## Background

A rental firm hires out drones that building and survey crews use to carry instruments and small tools across a site. Crews change daily, so units get knocked, landed hard and flown in drizzle. The firm wants a load-carrying electric multirotor drone that its own depot can keep in service. It needs 200 a year. The maker is a small sheet-metal and machining shop. It can't lay up or cut carbon laminate, and it can have moulds only for pieces needed in several hundreds a year.

## Goals

- Carry 5 kg and hover with it for 0.27 h on one charge, drawing 2,100 W at 44.4 V, the voltage of the firm's chargers.
- Give a full thrust of at least 1.7 times the laden weight. With any one motor dead, enough lift must remain for a landing.
- Let a crew change the battery in two minutes without tools.
- Let the depot change a motor, a propeller blade or a landing leg with hand tools and no soldering.
- Make it impossible to fit a complete propeller to a motor that turns the other way.
- Hold position by satellite and compass, with control on 2.4 GHz and live video on 5.8 GHz.

## Constraints

- Mass with battery, without payload: 9.7 kg.
- Payload frames bolt on from below with four M4 screws on a 100 mm square. They need a space 250 mm wide and 200 mm high above the ground.
- The firm's take-off boards are 1.55 m wide and 1.8 m long. No propeller tip may pass their edge.
- In the van the drone goes into a bay 0.85 m wide, 1.3 m long and 0.6 m high. Propellers may come off for this.
- It must take a level, laden landing at 1 m/s on grass or concrete without lasting damage.
- It must fly in drizzle and stand on wet grass.

---

**What has to be lifted, and what happens when a motor stops**

I start with the weight. The brief hopes for 9.7 kg plus 5 kg. Without carbon I don't expect to reach that, so I size for 16 kg, or 157 N.

Four rotors would be the simplest, but a quadcopter with one dead motor falls. Eight in a ring, at the 544 mm spacing I need, would sweep 1.82 m, and the take-off board is 1.55 m wide. So I take six, at 26 N each in hover and 52 N at full thrust. If one stops, the opposite one must be throttled back almost to nothing, and the other four still give 208 N, 1.3 times the weight.

A regular hexagon with rotors at the sides sweeps 1.60 m. Turned by 30° it fits, but then one arm runs through the tail, where I want the battery socket, and another through the nose, where the compass should stand. So I stretch the hexagon: side rotors at 435 mm from the centre, corner rotors at 630 mm and 58° from the side axis. That sweeps 1.38 by 1.58 m. The 508 mm propellers pass each other with 36 mm between tips; 559 mm ones would overlap.

I expect 26 N to take 0.66 N m at 3,950 rpm, which is 273 W a shaft and 1,640 W for six. The 2,100 W then leave motors and controllers 78 % efficiency. A 16 Ah pack with twelve cells in series holds 710 Wh, and four fifths of that last 0.27 h.

Full thrust asks 1.33 N m at 5,600 rpm. A 170 rpm/V outrunner gives 0.056 N m per ampere, so 25 A make 1.4 N m, and 5,600 rpm need 33 V plus the windings' drop. The sagged pack still gives 38 V. A small fast motor with a gear would add bearings and teeth to a pod that lives in dust, so the propeller sits directly on the motor's bell. Two 8 x 16 x 5 mm bearings carry the shaft, their middles 22 mm apart.

**A frame from sheet and tube**

A corner arm stands 410 mm out of its clamp, so 52 N bend it with 21 N m. A 28.6 x 0.9 mm tube in 6061 has a section modulus of 525 mm³, which gives 41 MPa. With the 150 MPa that the clamp puts round the tube that makes about 175, and 6061-T6 yields at 240, so in flight stiffness decides. A landing at 25 g makes about 230 MPa there, too near to count as shown, and may ask for a thicker wall. At the tip the tube gives 22 N/mm, and with about 0.6 kg of pod it swings near 30 Hz. Hover turns at 66 Hz, so each start runs through that resonance. Idle must be set clear of it, and the swing measured.

At the clamp's outer screws the moment is 21.5 N m. One plate as thick as both of mine together, 2.73 mm, would see about 430 MPa across the 40 mm between them, and 5052 sheet yields long before that. Two sheets, 1.21 and 1.52 mm thick and 36 mm apart, carry it as a push and pull of about 580 N, or 12 MPa in the thinner one. Folded lips stiffen their edges, and folded panels and two milled blocks carry shear between them.

**Getting it into the van**

With rigid arms the pods span 1.17 m by 0.97 m, and the bay is 0.85 m wide. Unplugged arms would be loose parts, and hired units lose loose parts. So only the two side arms fold, each on an elbow that a sprung plunger locks open or shut. In a level swing the pod's axis would end 44 mm from the next corner arm's axis, and drum and tube need 54 mm. I lean the pin 11° sideways and 6° inward, and the pod drops 71 mm as it swings. The lean also makes full thrust press the open arm onto its stop, with 52 N x 259 mm x 0.19 = 2.6 N m. On one side the motor's reaction takes back half, but the plunger still isn't holding the arm against lift. The 6 mm pin carries 13.5 N m between the knuckle's two lugs, whose middles are 25.9 mm apart, so about 520 N at each.

The blades fold 90° so that the arm can swing with its propeller on. Stowed like that they stick out to 0.91 m, so the two side propellers come off for the bay, four screws each.

**Landing hard with a battery and a load underneath**

The pack slides into a sheet box under the plates, and the payload bolts to the box's floor. On top, the 116 mm pack would take the avionics' place. The floor stands 227 mm above the ground, and at that height the legs are 283 mm apart inside. Blind nuts stop the payload's screws short of the pack.

Two legs with long skids leave front and rear open. I estimate that they spring 8 mm at 1 m/s, which makes about 15 g. Each leg then takes 1,180 N at a lever of 120 mm. With a modulus of 410 mm³ and some compression that is 360 MPa. 6061 would bend; 7075-T6 yields at 480 MPa.

On concrete that grips the skids the legs can't splay, so they are pressed more than bent, and I estimate 25 g. Each payload nut then pulls with 307 N, some 16 mm from the box's wall. Over 40 mm of floor that makes 118 MPa in 2.5 mm sheet. The box's tabs hang on eight side screws, 8 mm from the wall, with 280 N each, and over 19 mm that makes 113 MPa. 5052 yields at 160 MPa or more, so the box is folded from 2.5 mm. The panels' 1.21 mm would see 500 MPa in the floor, and tabs and floor would keep a set of up to 0.9 mm.

Two doubts remain. The 280 N suppose that the eight screws share evenly, but the thin plate gives less beside the legs. If the four screws there carried everything, their tabs would see 226 MPa. And TIG welds soften 5052, at worst to 65 MPa, while those of tray and front run some 15 mm from the floor and from the foremost side screws. In both cases the box may keep a slight set, which the brief forbids. Before release the tabs beside the legs need backing strips, and the welds must give way to rivets, unless a closer sum clears them.

**Making 200 a year**

Pod covers, lenses and blades of each hand run to 1,200 a year, so they are moulded; the covers and lenses get draft and thin walls. The skids' rubber shoes, 800 a year, are moulded too. Pod bases, clamps and hubs need threads or true seats, so they are milled, with pocket corners that suit a 6 to 7 mm cutter. Plates, panels and box are laser-cut and bent from 5052. Arms, legs and skids are sawn tube, and the arms and legs are drilled. The one housing per aircraft is printed in ASA. Stators, magnets, bearings, pack, avionics, hinge and plungers are bought.

Two power leads and a signal lead run inside each arm to a round controller board, which presses on the pod's deck through a thermal pad. They show only at the elbows. The arm's plug goes through the tube first, and slit rubber bungs then close round the leads. Each arm has its own 30 A fuse. The compass stands on a post at the nose, about 270 mm from the main leads, and the radio whips hang below the plates.

Each arm is built complete with pod and motor. The bottom plate takes the lower clamps, leg sockets, power board and box. The corner arms and the elbows' forks drop in, the side arms are bolted to the forks, the upper clamps go on, and the top plate closes the frame. Legs, housing and pack follow.

**Where it stands against the brief**

The model that follows can't be released until the box's two doubts are settled, the tests below are passed and the firm has agreed to its mass.

Payload: met, 5 kg on the given pattern and inside the given space, with 283 mm for 250 in width and 227 for 200 in height. Thrust: met on paper, 312 N against 161 N, or 1.94. One motor dead: the lift is there, but four motors then give 1.0 N m each, above their steady 0.8, and heading control is largely lost, so the landing is to be tested, with the motors' heat. Power and 0.27 h: to be tested. At 16.4 kg instead of 16 the six shafts take about 1,700 W, so the 2,100 W ask for 81 % efficiency and not 78.

Mass: missed. My sum of the pieces is about 11.4 kg, the price of aluminium instead of carbon. The box's thick sheet is 0.2 kg of it. I know no cheap way to shed 1.7 kg, so I ask the firm: will it take 11.4 kg?

Take-off board: met, 1.38 by 1.58 m on 1.55 by 1.8. Van bay: met at 0.77 by 1.17 by 0.47 m in 0.85 by 1.3 by 0.6, with the side propellers off and the corner blades folded inward.

Landing at 1 m/s: to be tested, both where the skids can slide and on concrete that grips them. The legs hold on paper at 15 g, and at 25 g the box stays at three quarters of its yield if its side screws share evenly and the welds leave the loaded sheet hard. If not, it may keep a slight set, and both shocks are my estimates. The legs are still to be worked out at 25 g, and the arms, which come near their yield there, more closely. The depot checks the sheet round the box's screws and payload nuts for cracks after hard landings.

Battery change: no tools, two captive thumb screws of eight turns and one plug; the two minutes are to be tested. A payload that reaches behind the box must leave the open door room to hang. Motor, blade and leg: met. Blades are changed in matched pairs and the propeller is balanced again, and a leg is bonded to its skid, so the two are changed as one. The motor plugs into its controller, but a new controller means drawing its soldered leads through the arm. Wrong propeller: met as far as pieces can do it. A pin in each bell admits only its own hub. That alone would leave it to the depot to put the right blades into a hub, and a motor with the right pin on each pod. So a pin beside each pivot runs in a groove under the blade's root, and a blade of the other hand can't open. A pin in each pod's deck holds a motor of the other hand 4 mm off its seat, at the cost of motor bases in two hands. Motors are changed whole, so that bell and base stay together. One thing stays with the depot: a new controller must be set to its pod's turn, and the turn checked with the propeller off. That gap stays open until the flight controller sets the turn itself.

Position hold and radio range: to be tested. Drizzle: to be tested. The pod decks are closed and the covers drain, but the box and housing have open vents, which need baffles if water reaches the boards. Wet grass: met, as the drone stands on rubber and its lowest electric parts, the whips, end 210 mm up. Last, the common supply has no fuse. A short in a pod costs one arm, but a short before the arm fuses brings the aircraft down. So the main leads wear a glued sleeve over their own insulation and their solder joints, and the board's bus is lacquered and then covered with silicone. No single chafe or wet spot can short them there. The plug pair has only its housings, with the poles 19 mm apart, and is to be tested in drizzle. The pack's own protection must be tested to cut a short before it starts a fire.

design.py (build123d, millimetres) builds the pieces and their assembly, and ends with product, the parts list, where each made piece names the folder of its shop programs. Part 1 of 4:

FILE: design.py
"""Load-carrying hexacopter: six direct-drive pods on tube arms, of which the side ones fold, a plate sandwich, an avionics housing, a battery box and two skids."""
import math

from build123d import *


# ---- Layout. The nose points to -y.
ARM_Z = 383  # arm axes above the floor
CORNER_R, CORNER_ANGLE = 630, 58  # the four corner rotors; the hexagon is stretched along the skids
SIDE_R = 435  # the two side rotors
CORNER_CLAMP_R, SIDE_CLAMP_R = 192, 114  # middle of the root clamps
STOWED, STOW = 4, -20
# azimuth, rotor radius, clamp radius, turn (1: anticlockwise from above), heading of the blades at rest, from their arm
ARMS = [
    (360 - CORNER_ANGLE, CORNER_R, CORNER_CLAMP_R, -1, 69),
    (0, SIDE_R, SIDE_CLAMP_R, 1, 56),
    (CORNER_ANGLE, CORNER_R, CORNER_CLAMP_R, -1, 89),
    (180 - CORNER_ANGLE, CORNER_R, CORNER_CLAMP_R, 1, 102),
    (180, SIDE_R, SIDE_CLAMP_R, -1, STOW),
    (180 + CORNER_ANGLE, CORNER_R, CORNER_CLAMP_R, 1, 25),
]
CLEAR = {2: 2.4, 3: 3.4, 4: 4.5}  # clearance holes by thread
CLINCH = {3: (4.2, 6.3, 1.5), 4: (5.4, 7.9, 2)}  # self-clinching nuts by thread: hole, outside, height
SHEET, BEND_R, RELIEF = 1.21, 1.21, 1.6  # folded pieces are bent to one thickness
BEND = SHEET + BEND_R

PLATE_W, PLATE_L, PLATE_CORNER_R = 296, 450, 245  # the corners are cut square to the arms
PLATE_GAP, TOP_T, BOTTOM_T = 36, 1.21, 1.52
PLATE_NOSE_Y, PLATE_NOSE_W = -240, 48  # the front runs out to a lobe under the post
PLATE_LIP, LIP_GAP, LIP_BITE = 6.2, 0.5, 30.2  # the lips turn toward each other, end short of the corners and are cut away round the arms
DECK_Z = ARM_Z + PLATE_GAP / 2 + TOP_T  # upper face of the top plate
FLOOR_Z = ARM_Z - PLATE_GAP / 2  # upper face of the bottom plate
BELLY_Z = FLOOR_Z - BOTTOM_T
SPACER_FLATS, SPACER_THREAD, SPACER_PILOT_D, SPACER_PILOT_H, SPACER_SEAT, SPACER_MOUTH = 6.35, 9, 4.8, 1, 5, 4.2  # hexagon bar with a pilot at one end
BOX_SCREW_X = 75
BOX_SPACERS = [(sx * BOX_SCREW_X, sy * 40) for sx in (1, -1) for sy in (1, -1)]  # next to the legs: they hang on the top plate, their pilots in the bottom plate
HOUSING_SPACERS = [(56, -30), (-56, -30), (40, 150), (-40, 150)]  # they stand on the bottom plate, and their pilots locate the top plate
STUD_D, STUD_L = 3, 8  # each is screwed onto a clinch stud, which lies flush with the plate
BOTTOM_WINDOWS = [(0, 146, 60, 64), (108, -78, 40, 74), (-108, -78, 40, 74), (108, 78, 40, 74), (-108, 70, 40, 58), (38, -138, 48, 24), (-38, -138, 48, 24),
                  (0, 207, 150, 21), (0, -212, 60, 28)]  # x, y, width, length
TOP_WINDOWS = [(0, -26, 30, 76), (42, 50, 36, 48), (-42, 50, 36, 48), (0, 86, 36, 48), (83, 106, 36, 36)]  # inside the housing
CLAMP_WINDOW = (34, 34)  # under the corner clamps, between their saddles
PLUG_WINDOW, PLUG_WINDOW_AT = (24, 44), 8  # under each arm's plug, for finger and thumb from the battery bay
HARNESS_AT, HARNESS_HOLE = (0, 39), 25  # grommet in the top plate
BUTTON_LEAD_AT, CAMERA_LEAD_AT, LEAD_HOLE = (-21, -90), (0, -138), 12

# ---- Panels. They close the sandwich between the clamps and carry its shear. Their tabs are bonded to the top plate and screwed from below.
PANEL_TAB, PANEL_FLANGE, PANEL_FIX, PANEL_PLAY = 20, 14, 8.5, 0.2
END_PANEL_Y, END_PANEL_W, END_TAB_X, PANEL_HOLE, PANEL_HOLE_Z = -165, 140, 45, 12, -4  # at the back of the recess under the nose
PANEL_Y, PANEL_W, REAR_TAB_X = 195, 180, 42  # the rear panel holds the battery's socket, so it is riveted below and screwed above
SIDE_PANEL_X, SIDE_PANEL_Y, SIDE_PANEL_W, SIDE_WINDOW, SIDE_WINDOW_PITCH = 144, 82, 110, (26, 16), 36
SIDE_TAB_X = (SIDE_PANEL_W - PANEL_TAB) / 2
PANEL_SCREWS = [*[(s * END_TAB_X, END_PANEL_Y + PANEL_FIX) for s in (1, -1)],
                *[(sx * (SIDE_PANEL_X - PANEL_FIX), sy * SIDE_PANEL_Y + s * SIDE_TAB_X) for sx in (1, -1) for sy in (1, -1) for s in (1, -1)]]
REAR_SCREWS = [(s * REAR_TAB_X, PANEL_Y - PANEL_FIX) for s in (1, -1)]

ARM_D, LEG_D, TUBE_WALL = 28.575, 25.4, 0.9
RIVET_D, RIVET_HOLE = 3, 3.1
BUNG_D, BUNG_T, BUNG_SLIT, BUNG_ROOT = 27.6, 5, 0.6, 30  # slit rubber bungs grip the leads in the arm's root and in the pod's neck
ARM_LEAD_D, ARM_LEADS, SIGNAL_D, SIGNAL_LEAD = 3.5, [(3.6, -4), (-3.6, -4)], 2.5, (4, 4)  # across the tube and up

# ---- Root clamps. At their screws' torque they put 150 MPa round the tube. The split takes up 0.5 of its diameter; the smallest stock tube, 0.13 under, needs 0.2.
# The outer saddle is screwed through the top plate. The inner one's screws sit on ears under the plate, and hold the arm while it is off.
CLAMP_L, CLAMP_W, CLAMP_SPLIT, CLAMP_SCREW_HOLE = 56, 48, 0.8, 4.3
SADDLE_L, RAIL_T, RAIL_DROP, MILL_R, SADDLE_CROWN = 8, 4, 10, 3.5, 32  # the crown lies between the ears
OUTER_HOLES, INNER_HOLES = ([(sx * (CLAMP_L - SADDLE_L) / 2, sy * 20) for sy in (1, -1)] for sx in (1, -1))
CLAMP_HOLES = OUTER_HOLES + INNER_HOLES
DOWEL_D, DOWEL_L, DOWEL_X = 4, 6, -24  # keeps the motor upright; it is pressed down to the face that lies on the plate

# ---- Root blocks. They run from the front clamps toward the nose, and close the sandwich on each side of its recess.
BRACE_X, BRACE_Y, BRACE_T, BRACE_PLAY = 42, -197, 8, 0.3  # inner end, back, body, gap to the clamp
BRACE_RIBS, BRACE_RIB_H, BRACE_GROOVE = 20, 4, 3.2  # over both ribs
BRACE_CHANNEL, BRACE_CHANNEL_DEPTH = 24, 6
BRACE_MITRE = 90 - CORNER_ANGLE
BRACE_END = -BRACE_Y * math.tan(math.radians(BRACE_MITRE)) - (CLAMP_W / 2 + BRACE_PLAY) / math.cos(math.radians(BRACE_MITRE))  # of its back
BRACE_HOLES = [(x, BRACE_Y - BRACE_T / 2) for x in (50, 88)]
BRACE_SCREWS = [(s * x, y) for s in (1, -1) for x, y in BRACE_HOLES]  # from below; the inner ones from above too

# ---- Elbows of the side arms. The pin leans, so that the pod swings down under the next corner arm: the left one to the rear, the right one to the front.
# A sprung plunger locks the arm open or folded. The origin is on the pin, and x points outward
ELBOW_R, ELBOW_FOLD, ELBOW_ROLL, ELBOW_PITCH, ELBOW_RISE = 176, 82, 11, 6, 1.5  # the pin leans sideways and inward; the arm's axis meets it above its middle
ELBOW_PIN, ELBOW_NOSE_R, ELBOW_PLAY = 6, 7, 0.1  # ISO 7379 shoulder screw
ELBOW_THROAT, SHOULDER_SPARE = 20, 3  # the arm's plug passes the throats
FORK_W, FORK_H, FORK_GAP, FORK_WEB, FORK_BACK, FORK_BORE = 30, 40, 30, -22, -27, 26.5
FORK_END = SIDE_CLAMP_R - CLAMP_L / 2 - ELBOW_R
LUG_W, LUG_GAP, LUG_ROOT, LUG_BACK = 29, 22, 12, 18  # the knuckle's two lugs, between which the leads pass the pin
LUG_H = FORK_GAP - 2 * ELBOW_PLAY
STUB_D, STUB_L, STUB_BORE, STUB_LEAD_IN, STUB_RIVET_X = 26.55, 30, 23.5, 0.7, 36  # bonded into the tube
LOCK_X, LOCK_THREAD, LOCK_PITCH, LOCK_REACH, LOCK_PIN, LOCK_TRAVEL, LOCK_HEX_H = -17, 8, 0.75, 4.5, 4, 5, 3
QUADRANT_R, HEEL = 21.5, (7, 13)  # the lower lug has the lock's two holes, and a heel at each end that meets the fork's web
ELBOW_LANE, LEAD_WAVE = -6, [(-185, 7.5), (-150, -7.5), (-115, 7.5), (-82, -7.5)]  # the leads lie inside the pin, and weave in the tube for slack

# ---- Pod. Its origin is where the motor's axis crosses the arm's; +x points outward. Its deck is closed against rain; what creeps in at the seam or the lens leaves by two holes in the cover.
POD_R, POD_TOP, POD_SEAM, POD_BOTTOM, POD_WALL = 40, 17, -5, -19, 2
POD_CHAMFER, POD_DECK, RIM_R, RIM_T, RIM_H = 0.8, 1.5, 36.5, 2, 2.5
DRAIN_W, DRAIN_ANGLE = 6.35, 55  # two gaps in the rim let rain off the deck
COVER_DRAINS, COVER_DRAIN_D = [(26, 0), (-26, 0)], 7
NECK_X, NECK_W, NECK_T, NECK_FLAT = -44, 34, 8, 40
SOCKET_D, SOCKET_X, SOCKET_BORE, CABLE_BORE, POD_RIVET_X = 32, -90, 28.75, 27, -83  # the bore leaves a bond line round the largest tube
NECK_BORE, NECK_BORE_Z, NECK_BUNG_D, NECK_LANE = 20, -3, 20.6, 3.5  # the arm's plug passes this bore, and its bung passes under the fitted controller
NECK_BUNG_X = NECK_X + NECK_T - BUNG_T
NOSE_X, NOSE_W, BROW_X, BROW_Z, BROW_SLOPE = 44, 46, 46, 4, 3.5
WINDOW_W, WINDOW_TOP, WINDOW_BOTTOM = 34, 3, -13
LEDGE_X, LEDGE_W, SHADE_X, SHADE_Y = 48, 33, 46.2, -8  # a ledge under the lens, and on it a shade before one end
COVER_SCREW_R, COVER_BOSS_D, COVER_DRAFT = 34.5, 6.6, 3
COVER_SCREWS = [(COVER_SCREW_R * math.cos(math.radians(a)), COVER_SCREW_R * math.sin(math.radians(a))) for a in (45, 135, 225, 315)]
SINK_R, SINK_Z, SINK_RIM = 21.8, 12, 0.4  # thick middle of the deck, which cools the controller
ESC_R, ESC_Z, ESC_T, ESC_NOTCH = 35.5, 11.2, 1.6, 8
ESC_SCREWS, ESC_THREAD, ISLAND_D = [(0, 31.5), (0, -31.5)], 5.3, 8  # blind, under two islands on the deck
ESC_SUPPLY = [(-27, 6), (-27, -6)]  # solder holes of the arm's leads
ESC_SIGNAL, ESC_LIGHT = (-14, 21), (12, -25)
PHASES, PHASE_HOLE = [(25, 11), (27, 0), (25, -11)], 5  # the stator's three pins pass tight grommets and plug into the controller
PIN_D, PIN_TIP, PIN_SLEEVE_D, PIN_SLEEVE_Z = 3, 4, 3.4, 12.5
PHASE_SOCKET_D, PHASE_SOCKET_L, PHASE_SOCKET_HOLE = 4, 6, 4.1
PAD_D, PAD_T = 41, 1
LENS_PLAY, LENS_T, LENS_LAP, LENS_BACK = 0.15, 1.8, 2, 35
LENS_H = WINDOW_TOP - WINDOW_BOTTOM - 2 * LENS_PLAY
LIGHT_X, LIGHT_W, LIGHT_H, LIGHT_T = 36.5, 29.6, 15.6, 1
SEAL_D, SEAL_L, SEAL_LAP, SEAL_STRETCH = 35, 2, 2, 0.2  # a boot, stretched over the tube and the socket's end by this share of its wall

# ---- Motor, heights in the pod's frame. Each bell is balanced to G 6.3
CAN_D, CAN_BOTTOM, CAN_SEAM, CAN_TOP = 70, 20.5, 51, 56
RING_BORE, RING_LIP, LIP_H, SKIRT_BORE = 67.6, 66.8, 1.5, 68.4
PILOT_D, PILOT_H, FLANGE_D, FLANGE_T, MOTOR_PCD = 22, 2.5, 40, 5, 32
MOTOR_SCREWS = [(MOTOR_PCD / 2 * math.cos(math.radians(a)), MOTOR_PCD / 2 * math.sin(math.radians(a))) for a in (45, 135, 225, 315)]
MOTOR_SCREW_Z, MOTOR_SCREW_SINK = 14.4, 8.4
POD_KEY_Y, POD_KEY_L, POD_KEY_SINK = 16, 8, 4  # a pin to the left or right in the pod's deck lets only a motor of its own hand seat
COLUMN_D, STATOR_SEAT, COLUMN_TOP, COLUMN_BORE = 23.5, 22, 46, 13
STATOR_FLAT = 9.8  # from the axis. It clocks the stator to the base's screws within a quarter of a degree, which is 0.12 at the pins
BEARING_BORE, BEARING_D, BEARING_W, LOWER_BEARING_Z = 8, 16, 5, 19  # 688
BALL_D, BALL_PCD = 2, 12
# Each bearing has one tight ring, which is pressed home on its own: the lower one in the base, the upper one on the shaft.
BEARING_SEAT, FLOATING_SEAT = BEARING_D - 0.01, BEARING_D + 0.01  # N7 below, H7 above
SHAFT_RUN, SHAFT_SEAT = BEARING_BORE - 0.01, BEARING_BORE + 0.005  # g6 below, k5 above
PRELOAD, PRELOAD_H = (12.8, 15.6, 0.2), 0.6  # a wave washer, 1.15 high when free and pre-set flat, lifts the upper bearing's outer ring with about 20 N
BOND = 0.04  # bonded seats leave room for the adhesive
STATOR_D, STATOR_H, STATOR_Z, SLOTS, COIL_H = 62, 12, 31, 24, 3
POLES, MAGNET_H, MAGNET_Z, AIR_GAP = 28, 14, 30, 0.4
CAP_UNDER, CAP_T, CAP_BOSS_D, CAP_NOSE_D, CAP_SKIRT, CAP_CHAMFER = 48.5, 2.2, 27, 10.4, 1.5, 1.2
CAP_CROWN_D, CAP_CROWN_H = 40, 0.8  # the raised middle, on which the hub stands
CAP_RIM = CAN_TOP - CAP_CROWN_H
VENTS, VENT_R, VENT_W, VENT_ARC = 6, 25, 7, 28
SHAFT_END, SHAFT_HEAD_D, SHAFT_HEAD_H, SHAFT_PRESS = 16.5, 12, 2.5, 0.03
SHAFT_BORE, SHAFT_BORE_Z, SHAFT_CENTRE = 5.5, 54, 6.3  # hollow from below; the head stays shut against rain
SHIM_D, SHIM_T, CLIP_T, CLIP_GROOVE, CLIP_SLOT = 10.5, 0.5, 0.8, 7.6, 0.9  # DIN 471

# The two blades of a propeller are paired within 0.02 g, and it is balanced with its hub.
PROP_D, PIVOT_X, PIVOT_D, SHOULDER_L = 508, 19, 5, 14
CONING = 3  # the blades rise toward their tips
HUB_L, HUB_W, HUB_T, HUB_END_R, PEDESTAL_L, PEDESTAL_H, HUB_BORE = 58, 24, 4, 10, 22, 8, 8
HUB_SCREWS = [(sx * 7, sy * 7) for sx in (1, -1) for sy in (1, -1)]
KEY_X, KEY_Y, KEY_D, KEY_L, KEY_HOLE, KEY_DEPTH = 1.5, 9, 2.5, 12, 2.7, 5.5  # a pin to the left or right in the bell lets only the hub of its own hand seat
# A pin beside each pivot runs in a half-round groove under the blade's root. A blade of the other hand, or one upside down, has no groove there.
BLADE_KEY_D, BLADE_KEY_L, BLADE_KEY_R, BLADE_KEY_UP, BLADE_GROOVE = 2, 6, 9.4, 3, (2.6, 2.2)  # groove: width, depth
ROOT_W, ROOT_T, ROOT_L, WASHER_T, STRAP_T, HUB_POST_D, PIVOT_LEAD_IN = 18, 6, 11, 1, 3, 6, 0.3
WASHER_D, WAVE, WAVE_H = 10, (10.2, 16, 0.4), 1.2  # a wave spring, 1.6 high when free, lies round the lower washer and presses the blade with 60 N
JAW_Z = CAN_TOP + PEDESTAL_H + HUB_T
JAW_GAP = WAVE_H + ROOT_T + WASHER_T
STRAP_Z = JAW_Z + JAW_GAP
BLADE_Z = JAW_Z + WAVE_H + ROOT_T / 2
PIVOT_SEAT = SHOULDER_L - STRAP_T - JAW_GAP  # the nut draws the bolt's shoulder onto this step in the hub, so it can't clamp the blade
FOLD = 90  # the shank then lies against a post of the hub
# The sections are cambered four-digit NACA profiles, with a round nose. The trailing edge is as thin as the mould fills
# from the pivot, leading edge, trailing edge, thickness, thickness of the trailing edge, blade angle, camber
BLADE_ROWS = [
    (ROOT_L, ROOT_W / 2, -ROOT_W / 2, ROOT_T, ROOT_T, 0, 0),
    (18, 9, -9.5, 5.6, 3.6, 6, 0.1),
    (29, 11, -14, 4.7, 1.5, 15, 0.4),
    (44, 15, -24, 3.9, 0.7, 22, 1.1),
    (62, 17.5, -31, 3.4, 0.7, 21, 1.6),
    (88, 16, -28.5, 3, 0.7, 17, 1.6),
    (120, 13.5, -24, 2.6, 0.7, 13.5, 1.4),
    (154, 11, -19.5, 2.3, 0.7, 11.5, 1.2),
    (186, 8.5, -15, 2, 0.7, 10.5, 0.9),
    (212, 6, -11.5, 1.7, 0.7, 10, 0.7),
    (227, 4, -9, 1.4, 0.7, 9.5, 0.4),
    (PROP_D / 2 - PIVOT_X, 0.5, -6.5, 1.1, 0.7, 9.5, 0.2),
]
NOSE_SHARE, CHORD_SHARES = 0.04, (0.1, 0.18, 0.3, 0.5, 0.7, 0.9, 1)

# ---- Landing gear. At 16 kg and 1 m/s the legs and skids spring about 8 mm, for 15 g and 360 MPa in the legs. These yield at 480.
LEG_X, LEG_ANGLE, SKID_Z, SKID_L = 100, 22, 17, 580  # LEG_X: where the leg's axis meets the bottom plate
LEG_SPAN = (BELLY_Z - SKID_Z) / math.cos(math.radians(LEG_ANGLE))
SKID_X = LEG_X + (BELLY_Z - SKID_Z) * math.tan(math.radians(LEG_ANGLE))
FOOT_T, FOOT_W, FOOT_IN, FOOT_OUT = 4, 50, -21, 43  # flange of the leg socket, from LEG_X
FOOT_HOLES = [(SIDE_CLAMP_R - LEG_X + x, y) for x, y in CLAMP_HOLES]
BLOCK_W, BLOCK_L, COLLAR_D, COLLAR_END, LEG_BORE, LEG_SEAT = 31, 27, 30.5, 52, 25.55, 10
EAR_W, EAR_L, EAR_OUT, SHELF_T, PINCH_OUT, CROSS_BOLT_AT = 14, 14, 24, 2, 19.5, 20
CROSS_WASHER_T = 0.8
SLIT_W, SLIT_SAW, SLIT_OUT, SLIT_FROM = 1.2, 40, 30.5, 36
TEE_W, TEE_NECK, TEE_ROUND, TEE_CHAMFER = 25, 17, 12, 0.6  # it lies flush with the three tubes, which end TEE_NECK from its middle
SPIGOT_D, SPIGOT_L, SKID_BORE, SPIGOT_BORE = 23.35, 30, 20.5, 20  # bonded into the tubes
LEG_RIVET_AT = 27
SOLE_W, SOLE_L, STRIP_W, STRIP_T = 16, 70, 12, 2.5  # a low pad under each end of a skid, and a thinner strip between them
STRIP_L = SKID_L - 2 * SOLE_L
SHOE_ROWS = [(0, LEG_D, LEG_D, 0), (8, 26.2, 25.7, 0.3), (17, 29.5, 26.6, 1.8), (26, 34, 27.8, 4.4), (35, 36.5, 28.5, 7.5)]  # from the tube's end: width, height, rise
TOE_ROWS = [(25, 26, 18, 5.8), (SHOE_ROWS[-1][0], 32, 24, 7.4)]  # the hollow in the toe's face
SHOE_PLUG, SHOE_HOLLOW, SHOE_HOLLOW_END = 16, (19.5, 16), 21

# ---- Top housing, heights from the top plate
LAMINATE_T = 2
HOUSING_W, HOUSING_FRONT, HOUSING_WALL, NOSE_H, HOUSING_H, BULKHEAD_Y = 134, -70, 2, 38, 60, 20
REAR_W, REAR_FRONT, REAR_BACK = 218, 80, 160
SIDE_VENTS, SIDE_VENT, SIDE_VENT_Z = (-34, 8, 50), (18, 10), 17
PORT_D, PORT_X, PORT_Z = 7, 78, 20
SEAM_Z, SEAM_DEPTH, SEAM_HOLE, SEAM_HOLE_Y = 18, 0.6, 3, 110  # along the rear part's sides
PLINTH, PLINTHS = 4, [(0, HOUSING_FRONT, 52), (87, REAR_FRONT, 34), (-87, REAR_FRONT, 34)]  # at the foot of the front walls: x, y, length
DOORWAY_W, DOORWAY_H, TAB_T = 44, 18, 3
BOSS_D, INSERT_D, INSERT_L = 8.5, 4, 6
LID_BOSSES = [(s * 62, y) for s in (1, -1) for y in (24, 155)]
NOSE_BOSSES = [(62, -65), (-62, -65), (45, 16.5), (-45, 16.5)]
LID_T, LID_FLAT, LID_BEND_R, LID_SLOPE, LID_NOTCH = 2, 148, 10, 12, (6, 6)
LID_FRONT, LID_BACK, WING_FRONT, WING_REAR, WING_FULL = -92, REAR_BACK, 11, 33, REAR_FRONT  # flush with the rear block
TRAY_W, TRAY_L, TRAY_Y = 76, 62, -26
# Four hollow balls of 0.23 N/mm, 0.1 sideways, put the tray's six modes at 13 to 36 Hz, under the rotors' 55 to 93
DAMPER_D, DAMPER_H, DAMPER_WALL, DAMPER_HOLE, DAMPER_LIP = 15, 8, 0.7, 7, (9, 1.2)
DAMPERS = [(sx * 25, TRAY_Y + sy * 24) for sx in (1, -1) for sy in (1, -1)]
CONTROLLER, RADIO, GNSS, RECEIVER = (39, 54, 16), (58, 38, 16), (30, 40, 12), (22, 40, 10)
RADIO_AT, GNSS_AT, RECEIVER_AT = (-52, 118), (0, 136), (50, 118)
POST_Y, POST_D, POST_H = -214, 32, 27
POST_COLLAR_D, POST_COLLAR_BORE, POST_COLLAR_H = 30, 12.3, 12
POST_PILOT_D, POST_PILOT_H, POST_BORE = 12, 4, 8.5  # the antenna's plug passes the bore
POST_PCD, POST_ANGLES, POST_HOLE = 22, (40, 140, 270), 3.2  # three M3, unevenly spaced, set the compass to the nose within half a degree
ANTENNA_D, ANTENNA_H, ANTENNA_FOOT_H, ANTENNA_SEAM = 21, 28, 7, 0.8  # the compass lies in it, 270 from the main leads
ANTENNA_THREAD, ANTENNA_PILOT_H = 6, 3

# ---- Radio links. Two sleeve dipoles hang behind the box, and their working ends see the ground past its floor
WHIPS, WHIP_D, WHIP_L = [(-100, 112), (-80, 186)], 10, 148  # video and telemetry, control
SMA_D, SMA_PITCH, SMA_FLAT, SMA_L, SMA_PLAY, SMA_REACH = 6.35, 0.706, 2.7, 11, 0.15, 4.5  # SMA bulkhead jack, 1/4-36 UNS, in its D-hole
SMA_FLATS, SMA_NUT_T, SMA_TAIL, COAX_D = 8, 2, 10, 1.8

# ---- Belly box. Its front and the tray are TIG welded to it, and the corners are dressed.
BOX_W, BOX_FRONT, BOX_BACK, BOX_Z, BOX_GAP = 136.6, -107, 78, 227, 0.3
BOX_T = 2.5  # floor, sides, tabs and sill: at 25 g the thinner sheet of the other folded pieces would keep a set
BOX_H = BELLY_Z - BOX_Z
BOX_TAB, BOX_TABS = 18, [(-102, -30), (30, 76)]  # the leg sockets lie between the tabs
SIDE_NUTS = [(s * BOX_SCREW_X, y) for s in (1, -1) for y in (-92, 68)]
FRONT_NUTS = [(s * 45, BOX_FRONT - 9) for s in (1, -1)]
BOX_SLOTS = [(-39, 84, 0), (31, 84, 0), (-59, 53, 180), (-4, 53, 0), (51, 53, 180), (-39, 22, 0), (31, 22, 0)]  # along the wall, height, way of the bow
FRONT_SLOTS = [(-46, 48, 180), (-13, 48, 180), (20, 48, 180), (-30, 22, 135), (4, 22, 135)]
BOX_SLOT_W, FRONT_SLOT_W, BOX_SLOT_R, BOX_SLOT_ARC = 12, 6, 12, 90
BUTTONS, BUTTON_Z, BUTTON_D = (-32, -10), 303, 12
PAYLOAD_Y, PAYLOAD_PITCH, BLIND_NUT_H, FLOOR_WINDOW = -3, 100, 11.2, (80, 124)  # M4 in blind nuts, which stop a screw at 9 mm, well under the pack
PAYLOAD_NUTS = [(sx * PAYLOAD_PITCH / 2, PAYLOAD_Y + sy * PAYLOAD_PITCH / 2) for sx in (1, -1) for sy in (1, -1)]

# ---- Pilot's camera, of the 19 mm micro size. It tilts in a cradle, which hangs on a rubber buffer at each side.
CAMERA_Y, CAMERA_W, CAMERA_L, CAMERA_DROP = -178, 19, 12, 24
BUFFER_X, BUFFER_D, BUFFER_H, BUFFER_PLATE, BUFFER_STUD = 30, 15, 15, 1.5, 10
BRACKET_W, BRACKET_L, BRACKET_H, BRACKET_CORNER_R = 76, 16, 21, 5
BUFFERS = [(s * BUFFER_X, CAMERA_Y) for s in (1, -1)]

# ---- Door, on a piano hinge at the box's sill. Two captive screws shut it. Heights from the box's underside
DOOR_Y = BOX_BACK + BOX_GAP  # its inner face
DOOR_FLANGE, DOOR_CORNER_R, DOOR_NOTCH = 34, 5, (70, 44)  # the pack's handle and leads pass the notch
DOOR_SCREWS = [(s * 51, DOOR_Y + 24) for s in (1, -1)]
DOOR_NUT_D, DOOR_NUT_L = 7.1, 3  # clinch standoffs. The door swings 1.5 clear of the plate; only the springy ends of its flanges meet them, and give 0.5 either way
DOOR_H = BOX_H + BOTTOM_T - DOOR_NUT_L
RETAINER_HOLE, RETAINER_H, THUMB_REACH, THUMB_TURNS = 7.9, 6, 5, 8
HINGE_Z, HINGE_L, HINGE_W, HINGE_T, KNUCKLE_D, KNUCKLES, HINGE_PIN = 14.5, 120, 24, 1, 4, 9, 2
HINGE_HOLE_AT, SILL_RIVETS, DOOR_RIVETS = 7.5, (-54, -18, 18, 54), (-36, 0, 36)  # staggered, so that their heads pass when it hangs open
HINGE_Y, DOOR_SWING = DOOR_Y + SHEET + KNUCKLE_D / 2, 184
FOAM, FOAM_T, FOAM_Z, FOAM_SQUEEZE = (110, 36), 8, 50, 0.3

# ---- Battery. It slides in on the tray, up to the tray's stop, and the door's pad holds it there
PACK = (129, 150, 116)  # 48 cells of 21.7 x 70.3 lie two long and nested five by five, 120 x 97, under the protection board
PACK_BACK = DOOR_Y - FOAM_T * (1 - FOAM_SQUEEZE)
PACK_FRONT = PACK_BACK - PACK[1]
SHELF_Z, SHELF_WINDOW, STOP_W, STOP_H = 17, (112, 126), 110, 24
PACK_Z = BOX_Z + SHELF_Z
# Pads of firm foam, faced with a glide film and squeezed by 30 %, press it onto the tray with three times its weight and centre it between the sides.
ROOF_PAD, ROOF_PAD_T, SIDE_PAD, SIDE_PAD_T = (28, 128), 5, (40, 14), 1.8
SIDE_PADS = [(-4, 27), (-48, 115), (44, 115)]  # y and height, clear of the slots
HANDLE, HANDLE_BAR, HANDLE_Z, PACK_LEAD_Z = (64, 28, 8), 7, 84, 97  # heights on the pack
QS10, QS10_IN, QS10_PITCH, QS10_GRIP, QS10_FLANGE, QS10_SCREW_X = (38, 26, 16), 12, 19, 26, (56, 20, 4), 24  # QS10 anti-spark pair
INLET_Y = PANEL_Y - SHEET - QS10_FLANGE[2] + QS10[1]  # the socket's mouth: the plug is gripped behind the plates

# ---- Distribution board
PDB_SIDE, PDB_CORNER, PDB_ANGLE, PDB_FRONT, PDB_T = 48, 62, 55, -60, 2
PDB_EDGES = [(360 - PDB_ANGLE, PDB_CORNER), (0, PDB_SIDE), (PDB_ANGLE, PDB_CORNER), (180 - PDB_ANGLE, PDB_CORNER), (180, PDB_SIDE), (180 + PDB_ANGLE, PDB_CORNER)]
PDB_SCREWS, PDB_STANDOFF = [(sx * 38, sy * 20) for sx in (1, -1) for sy in (1, -1)], 10
PDB_Z = BELLY_Z + PDB_STANDOFF
XT60, XT60_IN, XT60_GRIP, PLUG_GRIP = (15.5, 17.3, 8.2), 7, 15, 0.04  # XT60I: two poles and a signal pin
XT60_PINS_IN, XT60_PITCH, XT60_PIN_HOLE, XT60_SIGNAL_IN, XT60_SIGNAL_SLOT = 16.35, 7.2, 2.7, 12.7, (2, 1)
MAIN_LEADS, MAIN_LEAD_D, MAIN_LEAD_HOLE = [(s * QS10_PITCH / 2, 58) for s in (1, -1)], 7.5, 4.5  # with a glued sleeve, 0.5 thick, over the leads' own insulation
PDB_PLUGS = {"controller power": (-8, 20), "controller signals": (0, 33), "radio": (8, 20), "buttons": (-6, -49), "camera": (6, -49)}

UP = (Align.CENTER, Align.CENTER, Align.MIN)
DOWN = (Align.CENTER, Align.CENTER, Align.MAX)
ABOVE = (Align.CENTER, Align.MIN)


def polar(radius, angle, across=0):
    c, s = math.cos(math.radians(angle)), math.sin(math.radians(angle))
    return (radius * c - across * s, radius * s + across * c)


def span(x0, x1, y0, y1):
    return [(x0, y0), (x1, y0), (x1, y1), (x0, y1)]


def sharp(sketch):
    """The corners of a sketch, without the points where its edges run on smoothly."""
    found = []
    for v in sketch.vertices():
        ways = [e.tangent_at(t) for e in sketch.edges() for t in (0, 1) if (e.position_at(t) - Vector(v)).length < 1e-5]
        if len(ways) == 2 and abs(ways[0].dot(ways[1])) < 0.999:
            found.append(v)
    return found


def folded(plane, points, start, end, sheet=SHEET):
    """A strip of sheet along a line of corners in the plane, bent to one thickness, between two offsets of the plane."""
    with BuildPart() as strip:
        with BuildSketch(plane.offset(start)):
            with BuildLine():
                FilletPolyline(*points, radius=1.5 * sheet)
            trace(line_width=sheet)
        extrude(amount=end - start, dir=plane.z_dir)
    return strip.part


def flatted(d, flat):
    """A circle with one flat, toward +y."""
    with BuildSketch() as section:
        Circle(d / 2)
        with Locations((0, flat)):
            Rectangle(d, d, align=ABOVE, mode=Mode.SUBTRACT)
    return section.sketch


def turned(profile):
    with BuildPart() as piece:
        with BuildSketch(Plane.XZ):
            Polygon(*[(d / 2, z) for d, z in profile], align=None)
        revolve(axis=Axis.Z)
    return piece.part


CLAMP_SCREWS, FOOT_SCREWS = ([polar(clamp + x, azimuth, y) for azimuth, _, clamp, _, _ in ARMS for x, y in holes] for holes in (OUTER_HOLES, CLAMP_HOLES))
POST_SCREWS = [polar(POST_PCD / 2, a) for a in POST_ANGLES]


# ================================================================ centre frame
def plate_field(sheet):
    """What stays flat of a plate, inside the bends of its lips."""
    c, s = polar(1, CORNER_ANGLE)
    shoulder, flank = (PLATE_CORNER_R - s * PLATE_L / 2) / c, (PLATE_CORNER_R - c * PLATE_W / 2) / s
    half = [(PLATE_NOSE_W / 2, PLATE_NOSE_Y), (shoulder, -PLATE_L / 2), (PLATE_W / 2, -flank), (PLATE_W / 2, flank), (shoulder, PLATE_L / 2)]
    with BuildSketch() as field:
        Polygon(*half, *[(-x, y) for x, y in reversed(half)], align=None)
        offset(amount=-2 * sheet, kind=Kind.INTERSECTION)
    return field.sketch


def plate_lips(sheet):
    """Each lip: a plane at the middle of its root, with x outward and y up, and half its length."""
    found = []
    for edge in plate_field(sheet).edges():
        middle, out = edge @ 0.5, (edge % 0.5).cross(Vector(0, 0, 1))
        out *= math.copysign(1, out.dot(middle))
        found.append((Plane(middle, x_dir=out, z_dir=out.cross(Vector(0, 0, 1))), edge.length / 2 - LIP_GAP))
    return found


def plate(face, sheet, way):
    """z = 0 is its outer face; the lips turn up (1) or down (-1)."""
    with BuildPart() as piece:
        extrude(face, amount=sheet, dir=(0, 0, way))
        for plane, reach in plate_lips(sheet):
            add(folded(plane, [(-LIP_GAP, way * sheet / 2), (1.5 * sheet, way * sheet / 2), (1.5 * sheet, way * PLATE_LIP)], -reach, reach, sheet))
        with Locations(*[Rot(0, 0, azimuth) * Pos(PLATE_L / 2, 0, way * (sheet + PLATE_GAP / 2)) for azimuth, *_ in ARMS]):
            Cylinder(LIP_BITE / 2, PLATE_L / 2, rotation=(0, 90, 0), mode=Mode.SUBTRACT)
    return piece.part


def top_face():
    with BuildSketch() as face:
        add(plate_field(TOP_T))
        for x, y, width, length in TOP_WINDOWS:
            with Locations((x, y)):
                RectangleRounded(width, length, 10, mode=Mode.SUBTRACT)
        for d, places in ((CLAMP_SCREW_HOLE, CLAMP_SCREWS), (DAMPER_HOLE, DAMPERS), (STUD_D, BOX_SPACERS), (CLEAR[3] + 0.4, REAR_SCREWS + BRACE_SCREWS[::2]), (SPACER_SEAT, HOUSING_SPACERS), (HARNESS_HOLE, [HARNESS_AT])):
            with Locations(*places):
                Circle(d / 2, mode=Mode.SUBTRACT)
        with Locations((0, POST_Y)):
            Circle(POST_COLLAR_BORE / 2, mode=Mode.SUBTRACT)
            with Locations(*POST_SCREWS):
                Circle(POST_HOLE / 2, mode=Mode.SUBTRACT)
    return face.sketch


def bottom_face():
    with BuildSketch() as face:
        add(plate_field(BOTTOM_T))
        for x, y, width, length in BOTTOM_WINDOWS:
            with Locations((x, y)):
                RectangleRounded(width, length, 10, mode=Mode.SUBTRACT)
        with Locations(*[Rot(0, 0, azimuth) * Pos(edge + PLUG_WINDOW_AT, 0) for azimuth, edge in PDB_EDGES]):
            RectangleRounded(*PLUG_WINDOW, 8, mode=Mode.SUBTRACT)
        with Locations(*[Rot(0, 0, azimuth) * Pos(clamp, 0) for azimuth, radius, clamp, *_ in ARMS if radius == CORNER_R]):
            RectangleRounded(*CLAMP_WINDOW, 8, mode=Mode.SUBTRACT)
        for d, places in ((CLAMP_SCREW_HOLE, FOOT_SCREWS + BUFFERS), (CLEAR[3], BRACE_SCREWS), (CLEAR[3] + 0.4, PANEL_SCREWS), (RIVET_HOLE, REAR_SCREWS), (STUD_D, HOUSING_SPACERS),
                          (SPACER_SEAT + 0.2, BOX_SPACERS), (LEAD_HOLE, [BUTTON_LEAD_AT, CAMERA_LEAD_AT]), (CLINCH[3][0], PDB_SCREWS + SIDE_NUTS + FRONT_NUTS), (DOOR_NUT_D, DOOR_SCREWS)):
            with Locations(*places):
                Circle(d / 2, mode=Mode.SUBTRACT)
        with Locations(*WHIPS):
            add(flatted(SMA_D + SMA_PLAY, SMA_FLAT + SMA_PLAY / 2), mode=Mode.SUBTRACT)
    return face.sketch


def make_top_plate():
    return plate(top_face(), TOP_T, -1)


def make_bottom_plate():
    return plate(bottom_face(), BOTTOM_T, 1)


PANEL_ROOT = PLATE_GAP / 2 - BEND - RELIEF  # where the tabs leave the web
BONDED_TABS, RIVETED_TABS = {1: None, -1: CLINCH[3][0]}, {1: CLINCH[3][0], -1: RIVET_HOLE}  # the holes in the upper and the lower tabs


def panel_web(width, tab_x):
    with BuildSketch() as web:
        Rectangle(width, PLATE_GAP - 2 * PANEL_PLAY)
        with GridLocations(2 * tab_x, PLATE_GAP, 2, 2):
            Rectangle(PANEL_TAB + 2 * RELIEF, PLATE_GAP - 2 * PANEL_ROOT, mode=Mode.SUBTRACT)
    return web.sketch


def end_web():
    with BuildSketch() as web:
        add(panel_web(END_PANEL_W, END_TAB_X))
        with Locations((0, PANEL_HOLE_Z)):
            Circle(PANEL_HOLE / 2, mode=Mode.SUBTRACT)
    return web.sketch


def socket_web():
    with BuildSketch() as web:
        add(panel_web(PANEL_W, REAR_TAB_X))
        RectangleRounded(QS10[0] + 0.6, QS10[2] + 0.6, 0.6, mode=Mode.SUBTRACT)
        with GridLocations(2 * QS10_SCREW_X, 0, 2, 1):
            Circle(CLEAR[3] / 2, mode=Mode.SUBTRACT)
    return web.sketch


def side_web():
    with BuildSketch() as web:
        add(panel_web(SIDE_PANEL_W, SIDE_TAB_X))
        with GridLocations(SIDE_WINDOW_PITCH, 0, 2, 1):
            RectangleRounded(*SIDE_WINDOW, 4, mode=Mode.SUBTRACT)
    return web.sketch


def panel(web, tab_x, holes):
    """Its outer face is y = 0; four tabs turn inward."""
    mid, face = SHEET / 2, PLATE_GAP / 2
    with BuildPart() as piece:
        extrude(Plane.XZ * web, amount=SHEET, dir=(0, 1, 0))
        for x in (tab_x, -tab_x):
            for s, hole in holes.items():
                add(folded(Plane.YZ, [(mid, s * PANEL_ROOT), (mid, s * (face - mid)), (PANEL_FLANGE, s * (face - mid))], x - PANEL_TAB / 2, x + PANEL_TAB / 2))
                if hole:
                    with Locations((x, PANEL_FIX, s * face)):
                        Cylinder(hole / 2, 2 * BEND, mode=Mode.SUBTRACT)
    return piece.part


def make_end_panel():
    return panel(end_web(), END_TAB_X, BONDED_TABS)


def make_socket_panel():
    return panel(socket_web(), REAR_TAB_X, RIVETED_TABS)


def make_side_panel():
    return panel(side_web(), SIDE_TAB_X, BONDED_TABS)


def make_root_block():
    """The right one, about the arms' plane; turned over, it is the left one."""
    front = BRACE_Y - BRACE_T
    with BuildPart() as block:
        with BuildSketch(Plane.YZ.offset(BRACE_X)):
            Polygon(*span(front, BRACE_Y, -PLATE_GAP / 2, PLATE_GAP / 2), align=None)
            for s in (1, -1):
                Polygon(*span(front - BRACE_RIB_H, front, s * BRACE_GROOVE / 2, s * BRACE_RIBS / 2), align=None)
            with Locations((BRACE_Y, 0)):
                Rectangle(2 * BRACE_CHANNEL_DEPTH, BRACE_CHANNEL, mode=Mode.SUBTRACT)
        extrude(amount=BRACE_END)
        split(bisect_by=Plane((BRACE_END, BRACE_Y, 0), z_dir=(*polar(1, BRACE_MITRE), 0)), keep=Keep.BOTTOM)
        with Locations(*BRACE_HOLES):
            Cylinder(1.5, PLATE_GAP, mode=Mode.SUBTRACT)
    return block.part


def make_plate_spacer():
    with BuildPart() as spacer:
        with BuildSketch():
            RegularPolygon(SPACER_FLATS / 2, 6, major_radius=False)
        extrude(amount=PLATE_GAP)
        Cylinder(SPACER_PILOT_D / 2, SPACER_PILOT_H, align=DOWN)
        chamfer(spacer.edges().group_by(Axis.Z)[0], 0.3)
        Cylinder(1.25, 2 * PLATE_GAP, mode=Mode.SUBTRACT)
        with Locations((0, 0, 0), (0, 0, PLATE_GAP)):
            Cylinder(1.5, 2 * SPACER_THREAD, mode=Mode.SUBTRACT)
        with Locations((0, 0, PLATE_GAP)):  # room for the stud's plain shank
            Cone(STUD_D / 2, SPACER_MOUTH / 2, (SPACER_MOUTH - STUD_D) / 2, align=DOWN, mode=Mode.SUBTRACT)
    return spacer.part


def clamp_window():
    with BuildSketch() as window:
        RectangleRounded(CLAMP_L - 2 * SADDLE_L, CLAMP_W - 2 * RAIL_T, MILL_R)
    return window.sketch


def clamp_half(hole):
    """Two saddles and two rails. The tube's axis is x; the face on the plate lies below it."""
    with BuildPart() as half:
        with BuildSketch(Plane.XY.offset(-PLATE_GAP / 2)):
            RectangleRounded(CLAMP_L, CLAMP_W, 3)
            add(clamp_window(), mode=Mode.SUBTRACT)
            with Locations(*CLAMP_HOLES):
                Circle(hole / 2, mode=Mode.SUBTRACT)
        extrude(amount=(PLATE_GAP - CLAMP_SPLIT) / 2)
        Cylinder(ARM_D / 2, CLAMP_L, rotation=(0, 90, 0), mode=Mode.SUBTRACT)
        with Locations((0, 0, -PLATE_GAP / 2)):
            Box(CLAMP_L - 2 * SADDLE_L, CLAMP_W, RAIL_DROP, align=UP, mode=Mode.SUBTRACT)
    return half.part


def make_lower_clamp():
    with BuildPart() as clamp:
        add(clamp_half(4))
        with Locations((DOWEL_X, 0, 0)):
            Cylinder(DOWEL_D / 2 - 0.01, PLATE_GAP, align=DOWN, mode=Mode.SUBTRACT)
    return clamp.part


def make_upper_clamp():
    with BuildPart() as clamp:
        add(clamp_half(CLEAR[4]))
        with BuildSketch(Plane.XY.offset(-PLATE_GAP / 2)):
            for s in (1, -1):
                Polygon(*span(-CLAMP_L / 2, 0, s * SADDLE_CROWN / 2, s * CLAMP_W / 2), align=None)
        extrude(amount=RAIL_DROP, dir=(0, 0, 1), mode=Mode.SUBTRACT)
    return clamp.part


CORNER_ARM_L, SIDE_ARM_L = CORNER_R + NECK_X - (CORNER_CLAMP_R - CLAMP_L / 2), SIDE_R + NECK_X - (ELBOW_R + LUG_BACK)
CORNER_ARM_HOLE, SIDE_ARM_HOLE = (CLAMP_L / 2 + DOWEL_X, DOWEL_D + 0.1), (STUB_RIVET_X - LUG_BACK, RIVET_HOLE)  # underneath, for the clamp's dowel or the knuckle's rivet

def arm_tube(length, root_hole):
    """Along x from the root."""
    x, d = root_hole
    with BuildPart() as tube:
        with BuildSketch(Plane.YZ):
            Circle(ARM_D / 2)
            Circle(ARM_D / 2 - TUBE_WALL, mode=Mode.SUBTRACT)
        extrude(amount=length)
        with Locations((x, 0, 0)):
            Cylinder(d / 2, ARM_D, align=DOWN, mode=Mode.SUBTRACT)
        with Locations((length + POD_RIVET_X - NECK_X, 0, 0)):
            Cylinder(RIVET_HOLE / 2, 2 * ARM_D, rotation=(90, 0, 0), mode=Mode.SUBTRACT)
    return tube.part


def make_corner_arm():
    return arm_tube(CORNER_ARM_L, CORNER_ARM_HOLE)


def make_side_arm():
    return arm_tube(SIDE_ARM_L, SIDE_ARM_HOLE)


LOCK_HOLES = [polar(LOCK_X, angle) for angle in (0, ELBOW_FOLD)]  # open, folded
PLUMB = Pos(0, 0, ELBOW_RISE) * Rot(0, ELBOW_PITCH, 0) * Rot(-ELBOW_ROLL, 0, 0)  # the level arm, as the leaning elbow sees it
FORK_HEAD, LUG_HEAD = FORK_BACK - SHOULDER_SPARE, LUG_BACK + SHOULDER_SPARE  # before the shoulders are cut square to the arm


def lug(root, back, width):
    """From a block between root and back it narrows to a round nose about the pin."""
    x, y = polar(ELBOW_NOSE_R, math.degrees(math.atan2(width / 2, root) + math.copysign(math.acos(ELBOW_NOSE_R / math.hypot(root, width / 2)), root)))
    with BuildSketch() as outline:
        Circle(ELBOW_NOSE_R)
        Polygon((x, y), (root, width / 2), (back, width / 2), (back, -width / 2), (root, -width / 2), (x, -y), align=None)
    return outline.sketch


def quadrant():
    """The knuckle's lower lug."""
    near, far = HEEL
    start = math.degrees(math.atan2(near, FORK_WEB) + math.acos(QUADRANT_R / math.hypot(near, FORK_WEB)))
    rim = [polar(QUADRANT_R, angle) for angle in (start, 180 + ELBOW_FOLD / 2, 360 + ELBOW_FOLD - start)]
    with BuildSketch() as outline:
        with BuildLine():
            ThreePointArc(*rim)
            Polyline(rim[-1], polar(FORK_WEB, ELBOW_FOLD, -near), polar(FORK_WEB, ELBOW_FOLD, -far), (LUG_HEAD, -LUG_W / 2), (LUG_HEAD, LUG_W / 2), (LUG_ROOT, LUG_W / 2), (FORK_WEB, far), (FORK_WEB, near), rim[0])
        make_face()
    return outline.sketch


def across_arm(x):
    return Plane(PLUMB * Plane.YZ.offset(x).location)


def make_arm_fork():
    """Its shank lies in the root clamp like an arm's tube, and the dowel sets the pin's lean."""
    with BuildPart() as fork:
        extrude(lug(FORK_WEB, FORK_HEAD, FORK_W), amount=FORK_H / 2, both=True)
        Box(-2 * FORK_WEB, FORK_W, FORK_GAP, mode=Mode.SUBTRACT)
        split(bisect_by=across_arm(FORK_BACK), keep=Keep.TOP)
        with Locations(across_arm(FORK_END)):
            Cylinder(ARM_D / 2, FORK_BACK - FORK_END, align=UP)
            Cylinder(FORK_BORE / 2, FORK_BACK - FORK_END, align=UP, mode=Mode.SUBTRACT)
            Cylinder(ELBOW_THROAT / 2, FORK_WEB + SHOULDER_SPARE - FORK_END, align=UP, mode=Mode.SUBTRACT)
            Cone(FORK_BORE / 2 + 0.3, FORK_BORE / 2, 0.3, align=UP, mode=Mode.SUBTRACT)
        Cylinder(ELBOW_PIN / 2, FORK_H, mode=Mode.SUBTRACT)
        with Locations((LOCK_X, 0, -FORK_GAP / 2)):
            Cylinder(LOCK_THREAD / 2, FORK_H, align=DOWN, mode=Mode.SUBTRACT)
        with Locations(PLUMB * Pos(FORK_END + CORNER_ARM_HOLE[0], 0)):
            Cylinder(CORNER_ARM_HOLE[1] / 2, ARM_D, align=DOWN, mode=Mode.SUBTRACT)
    return fork.part


def make_arm_knuckle():
    with BuildPart() as knuckle:
        extrude(lug(LUG_ROOT, LUG_HEAD, LUG_W), amount=LUG_H / 2, both=True)
        Box(2 * LUG_ROOT, LUG_W, LUG_GAP, mode=Mode.SUBTRACT)
        extrude(Plane.XY.offset(-LUG_H / 2) * quadrant(), amount=(LUG_H - LUG_GAP) / 2, dir=(0, 0, 1))
        split(bisect_by=across_arm(LUG_BACK), keep=Keep.BOTTOM)
        with Locations(across_arm(LUG_BACK)):
            add(turned([(0, 0), (STUB_D, 0), (STUB_D, STUB_L - STUB_LEAD_IN), (STUB_D - 2 * STUB_LEAD_IN, STUB_L), (0, STUB_L)]))
            Cylinder(STUB_BORE / 2, STUB_L, align=UP, mode=Mode.SUBTRACT)
            Cylinder(ELBOW_THROAT / 2, LUG_HEAD - LUG_ROOT, align=DOWN, mode=Mode.SUBTRACT)
        Cylinder(ELBOW_PIN / 2 + 0.015, LUG_H, mode=Mode.SUBTRACT)
        with Locations(*LOCK_HOLES):
            Cylinder(LOCK_PIN / 2 + 0.05, LUG_H, align=DOWN, mode=Mode.SUBTRACT)
        with Locations(PLUMB * Pos(STUB_RIVET_X, 0)):
            Cylinder(RIVET_HOLE / 2, STUB_D, align=DOWN, mode=Mode.SUBTRACT)
    return knuckle.part


def make_lead_bung():
    """The leads are pushed in through its slits; the bore squeezes these shut."""
    with BuildPart() as bung:
        with BuildSketch():
            Circle(BUNG_D / 2)
            for (x, y), d in (*((at, ARM_LEAD_D) for at in ARM_LEADS), (SIGNAL_LEAD, SIGNAL_D)):
                with Locations(Pos(x, y) * Rot(0, 0, math.degrees(math.atan2(y, x)))):
                    Circle(d / 2, mode=Mode.SUBTRACT)
                    Rectangle(BUNG_D, BUNG_SLIT, align=(Align.MIN, Align.CENTER), mode=Mode.SUBTRACT)
        extrude(amount=BUNG_T)
    return bung.part


def make_neck_bung():
    """The two supply leads lie side by side below its middle, the signal lead above."""
    with BuildPart() as bung:
        with BuildSketch():
            Circle(NECK_BUNG_D / 2)
            with Locations((0, -NECK_LANE)):
                SlotOverall(2 * ARM_LEAD_D, ARM_LEAD_D, mode=Mode.SUBTRACT)
            with Locations((0, NECK_LANE)):
                Circle(SIGNAL_D / 2, mode=Mode.SUBTRACT)
            with PolarLocations(NECK_LANE, 2, 90):
                Rectangle(NECK_BUNG_D, BUNG_SLIT, align=(Align.MIN, Align.CENTER), mode=Mode.SUBTRACT)
        extrude(amount=BUNG_T)
    return bung.part


# ================================================================ pod
def pod_outline(inset=0, nose=NOSE_X):
    """The drum, which blends into the neck and carries the light's nose."""
    radius, corner = POD_R - inset, Vector(NECK_X + inset, NECK_FLAT / 2 - inset / 2)
    tangent = polar(radius, math.degrees(math.atan2(corner.Y, corner.X) - math.acos(radius / corner.length)))
    with BuildSketch() as outline:
        Circle(radius)
        Polygon(tangent, (corner.X, corner.Y), (corner.X, -corner.Y), (tangent[0], -tangent[1]), align=None)
        Polygon(*span(0, nose - inset, inset - NOSE_W / 2, NOSE_W / 2 - inset), align=None)
        fillet(sharp(outline), MILL_R - inset / 2)
    return outline.sketch


def pod_room(ledges=False):
    """The pocket in the pod base, round the cover's bosses; higher up round the controller's ledges too."""
    inside = POD_R - POD_WALL
    with BuildSketch() as room:
        Circle(inside)
        Polygon(*span(NECK_X, NECK_X + NECK_T, -POD_R, POD_R), align=None, mode=Mode.SUBTRACT)
        with PolarLocations(inside - 1.5, 4, 45):
            Circle(5, mode=Mode.SUBTRACT)
        if ledges:
            with PolarLocations(inside - 3.5, 2, 90):
                Circle(6, mode=Mode.SUBTRACT)
        fillet(sharp(room), MILL_R - 0.2)
    return room.sketch


def light_room():
    with BuildSketch() as room:
        RectangleRounded(NOSE_X - POD_WALL, NOSE_W - 2 * POD_WALL - 1, MILL_R - 0.2, align=(Align.MIN, Align.CENTER))
    return room.sketch


def motor_well():
    """Inside the rim, round the islands over the controller's screws."""
    with BuildSketch() as well:
        Circle(RIM_R - RIM_T)
        with Locations(*ESC_SCREWS):
            Circle(ISLAND_D / 2, mode=Mode.SUBTRACT)
        fillet(sharp(well), MILL_R)
    return well.sketch


def make_pod_base():
    with BuildPart() as base:
        extrude(Plane.XY.offset(POD_SEAM) * pod_outline(), amount=BROW_Z - POD_SEAM)
        extrude(Plane.XY.offset(BROW_Z) * pod_outline(nose=BROW_X), amount=POD_TOP - BROW_Z)  # with the brow over the lens
        chamfer(base.edges().group_by(Axis.Z)[-1], POD_CHAMFER)
        with BuildSketch(Plane.XZ):
            Polygon((BROW_X, POD_TOP - BROW_SLOPE), (BROW_X, POD_TOP), (BROW_X - BROW_SLOPE, POD_TOP), align=None)
        extrude(amount=NOSE_W / 2, both=True, mode=Mode.SUBTRACT)
        with Locations((NECK_X + NECK_T / 2, 0, POD_SEAM)):
            Box(NECK_T, NECK_W, NECK_W / 2 + POD_SEAM, align=DOWN)
        with BuildSketch(Plane.YZ.offset(SOCKET_X)):
            Circle(SOCKET_D / 2)
        extrude(amount=NECK_X - SOCKET_X)
        with BuildSketch(Plane.XY.offset(POD_TOP)):  # rim under the can
            Circle(RIM_R)
            add(motor_well(), mode=Mode.SUBTRACT)
            Rectangle(2 * POD_R, DRAIN_W, rotation=DRAIN_ANGLE, mode=Mode.SUBTRACT)
        extrude(amount=RIM_H)
        seam = Plane.XY.offset(POD_SEAM)
        extrude(seam * light_room(), amount=WINDOW_TOP - POD_SEAM, mode=Mode.SUBTRACT)
        extrude(seam * pod_room(), amount=ESC_Z - POD_SEAM, mode=Mode.SUBTRACT)
        extrude(seam * pod_room(ledges=True), amount=POD_TOP - POD_DECK - POD_SEAM, mode=Mode.SUBTRACT)
        with Locations((0, 0, SINK_Z - SINK_RIM)):  # its rim keeps the thermal pad in place
            Cylinder(SINK_R, POD_TOP - SINK_Z + SINK_RIM, align=UP)
            Cylinder(PAD_D / 2 + 0.1, SINK_RIM, align=UP, mode=Mode.SUBTRACT)
        with Locations((NOSE_X, 0, WINDOW_TOP)):
            Box(4 * POD_WALL, WINDOW_W, WINDOW_TOP - POD_SEAM, align=DOWN, mode=Mode.SUBTRACT)
        with Locations((0, 0, POD_TOP)):
            Cylinder(PILOT_D / 2 + 0.02, PILOT_H + 0.3, align=DOWN, mode=Mode.SUBTRACT)
        with Locations(Plane.XY.offset(POD_TOP)):
            with Locations(*MOTOR_SCREWS):
                Cylinder(CLEAR[4] / 2, POD_TOP - SINK_Z, align=DOWN, mode=Mode.SUBTRACT)
            with Locations(*PHASES):
                Cylinder(PHASE_HOLE / 2, POD_DECK, align=DOWN, mode=Mode.SUBTRACT)
            with Locations((0, POD_KEY_Y), (0, -POD_KEY_Y)):  # the key is pressed into one of them
                Cylinder(KEY_D / 2 - 0.01, POD_KEY_SINK, align=DOWN, mode=Mode.SUBTRACT)
        with Locations(*[(x, y, ESC_Z) for x, y in ESC_SCREWS]):
            Cylinder(1.5, ESC_THREAD, align=UP, mode=Mode.SUBTRACT)
            Cylinder(1.25, ESC_THREAD + 1, align=UP, mode=Mode.SUBTRACT)
        with Locations(*[(x, y, MOTOR_SCREW_Z) for x, y in MOTOR_SCREWS]):
            Cylinder(MOTOR_SCREW_SINK / 2, MOTOR_SCREW_Z - SINK_Z, align=DOWN, mode=Mode.SUBTRACT)
        with Locations(*[(x, y, POD_SEAM) for x, y in COVER_SCREWS]):
            Cylinder(1.5, 8, align=UP, mode=Mode.SUBTRACT)
            Cylinder(1.25, 10.5, align=UP, mode=Mode.SUBTRACT)
        with Locations(Plane.YZ.offset(SOCKET_X)):
            Cylinder(SOCKET_BORE / 2, NECK_X - SOCKET_X, align=UP, mode=Mode.SUBTRACT)
            Cylinder(CABLE_BORE / 2, NECK_BUNG_X - SOCKET_X, align=UP, mode=Mode.SUBTRACT)
            with Locations((0, NECK_BORE_Z)):
                Cylinder(NECK_BORE / 2, NECK_X + NECK_T + 1 - SOCKET_X, align=UP, mode=Mode.SUBTRACT)
            Cone(SOCKET_BORE / 2 + 0.5, SOCKET_BORE / 2, 0.5, align=UP, mode=Mode.SUBTRACT)
        with Locations((POD_RIVET_X, 0, 0)):
            Cylinder(RIVET_HOLE / 2, 2 * SOCKET_D, rotation=(90, 0, 0), mode=Mode.SUBTRACT)
    return base.part


def cover_body():
    with BuildPart() as body:
        extrude(Plane.XY.offset(POD_SEAM) * pod_outline(), amount=POD_SEAM - POD_BOTTOM, dir=(0, 0, -1), taper=COVER_DRAFT)
        fillet(body.edges().group_by(Axis.Z)[0], 1.8)
        with BuildSketch(Plane.XY.offset(POD_SEAM)), Locations((LEDGE_X, 0)):
            RectangleRounded(4 * POD_WALL, LEDGE_W, 1, align=(Align.MAX, Align.CENTER))
        extrude(amount=POD_SEAM - WINDOW_BOTTOM + POD_WALL, dir=(0, 0, -1), taper=COVER_DRAFT)
    return body.part


def make_pod_cover():
    floor = POD_BOTTOM + POD_WALL
    with BuildPart() as cover:
        add(cover_body())
        extrude(Plane.XY.offset(POD_SEAM) * pod_outline(POD_WALL), amount=POD_SEAM - floor, dir=(0, 0, -1), taper=COVER_DRAFT, mode=Mode.SUBTRACT)
        fillet(cover.edges().filter_by_position(Axis.Z, floor - 0.01, floor + 0.01), 0.8)
        with BuildSketch(Plane.XY.offset(floor)):  # screw bosses, each tied to the wall
            with PolarLocations(COVER_SCREW_R, 4, 45):
                Circle(COVER_BOSS_D / 2)
                Rectangle(4.4, 3.6, align=(Align.MIN, Align.CENTER))
        extrude(amount=POD_SEAM - floor, taper=0.6)
        with BuildSketch(Plane.XY.offset(floor)):  # ribs under the light board
            with Locations((NOSE_X - 5, LIGHT_W / 2 - 3), (NOSE_X - 5, 3 - LIGHT_W / 2)):
                Rectangle(8, 1.5)
        extrude(amount=WINDOW_BOTTOM - floor, taper=1)
        with BuildSketch(Plane.XY.offset(WINDOW_BOTTOM)):
            Polygon(*span(NOSE_X - 2 * POD_WALL, LEDGE_X + POD_WALL, -WINDOW_W / 2, WINDOW_W / 2), align=None)
            Polygon(*span(SHADE_X, LEDGE_X + POD_WALL, -WINDOW_W / 2, SHADE_Y), align=None, mode=Mode.SUBTRACT)
        extrude(amount=POD_SEAM - WINDOW_BOTTOM, taper=-1, mode=Mode.SUBTRACT)
        with BuildSketch(Plane.XY.offset(floor)):  # notch for the neck
            with Locations((NECK_X, 0)):
                Rectangle(2 * NECK_T + 1, NECK_W + 0.3)
        extrude(amount=POD_SEAM - floor, taper=-1, mode=Mode.SUBTRACT)
        with Locations(*[(x, y, POD_BOTTOM) for x, y in COVER_SCREWS]):
            Cone(CLEAR[3] / 2 - 0.05, CLEAR[3] / 2 + 0.08, POD_SEAM - POD_BOTTOM, align=UP, mode=Mode.SUBTRACT)
        with Locations(*[(x, y, POD_BOTTOM) for x, y in COVER_DRAINS]):
            Cone(COVER_DRAIN_D / 2, COVER_DRAIN_D / 2 + 0.1, POD_WALL, align=UP, mode=Mode.SUBTRACT)
    return cover.part
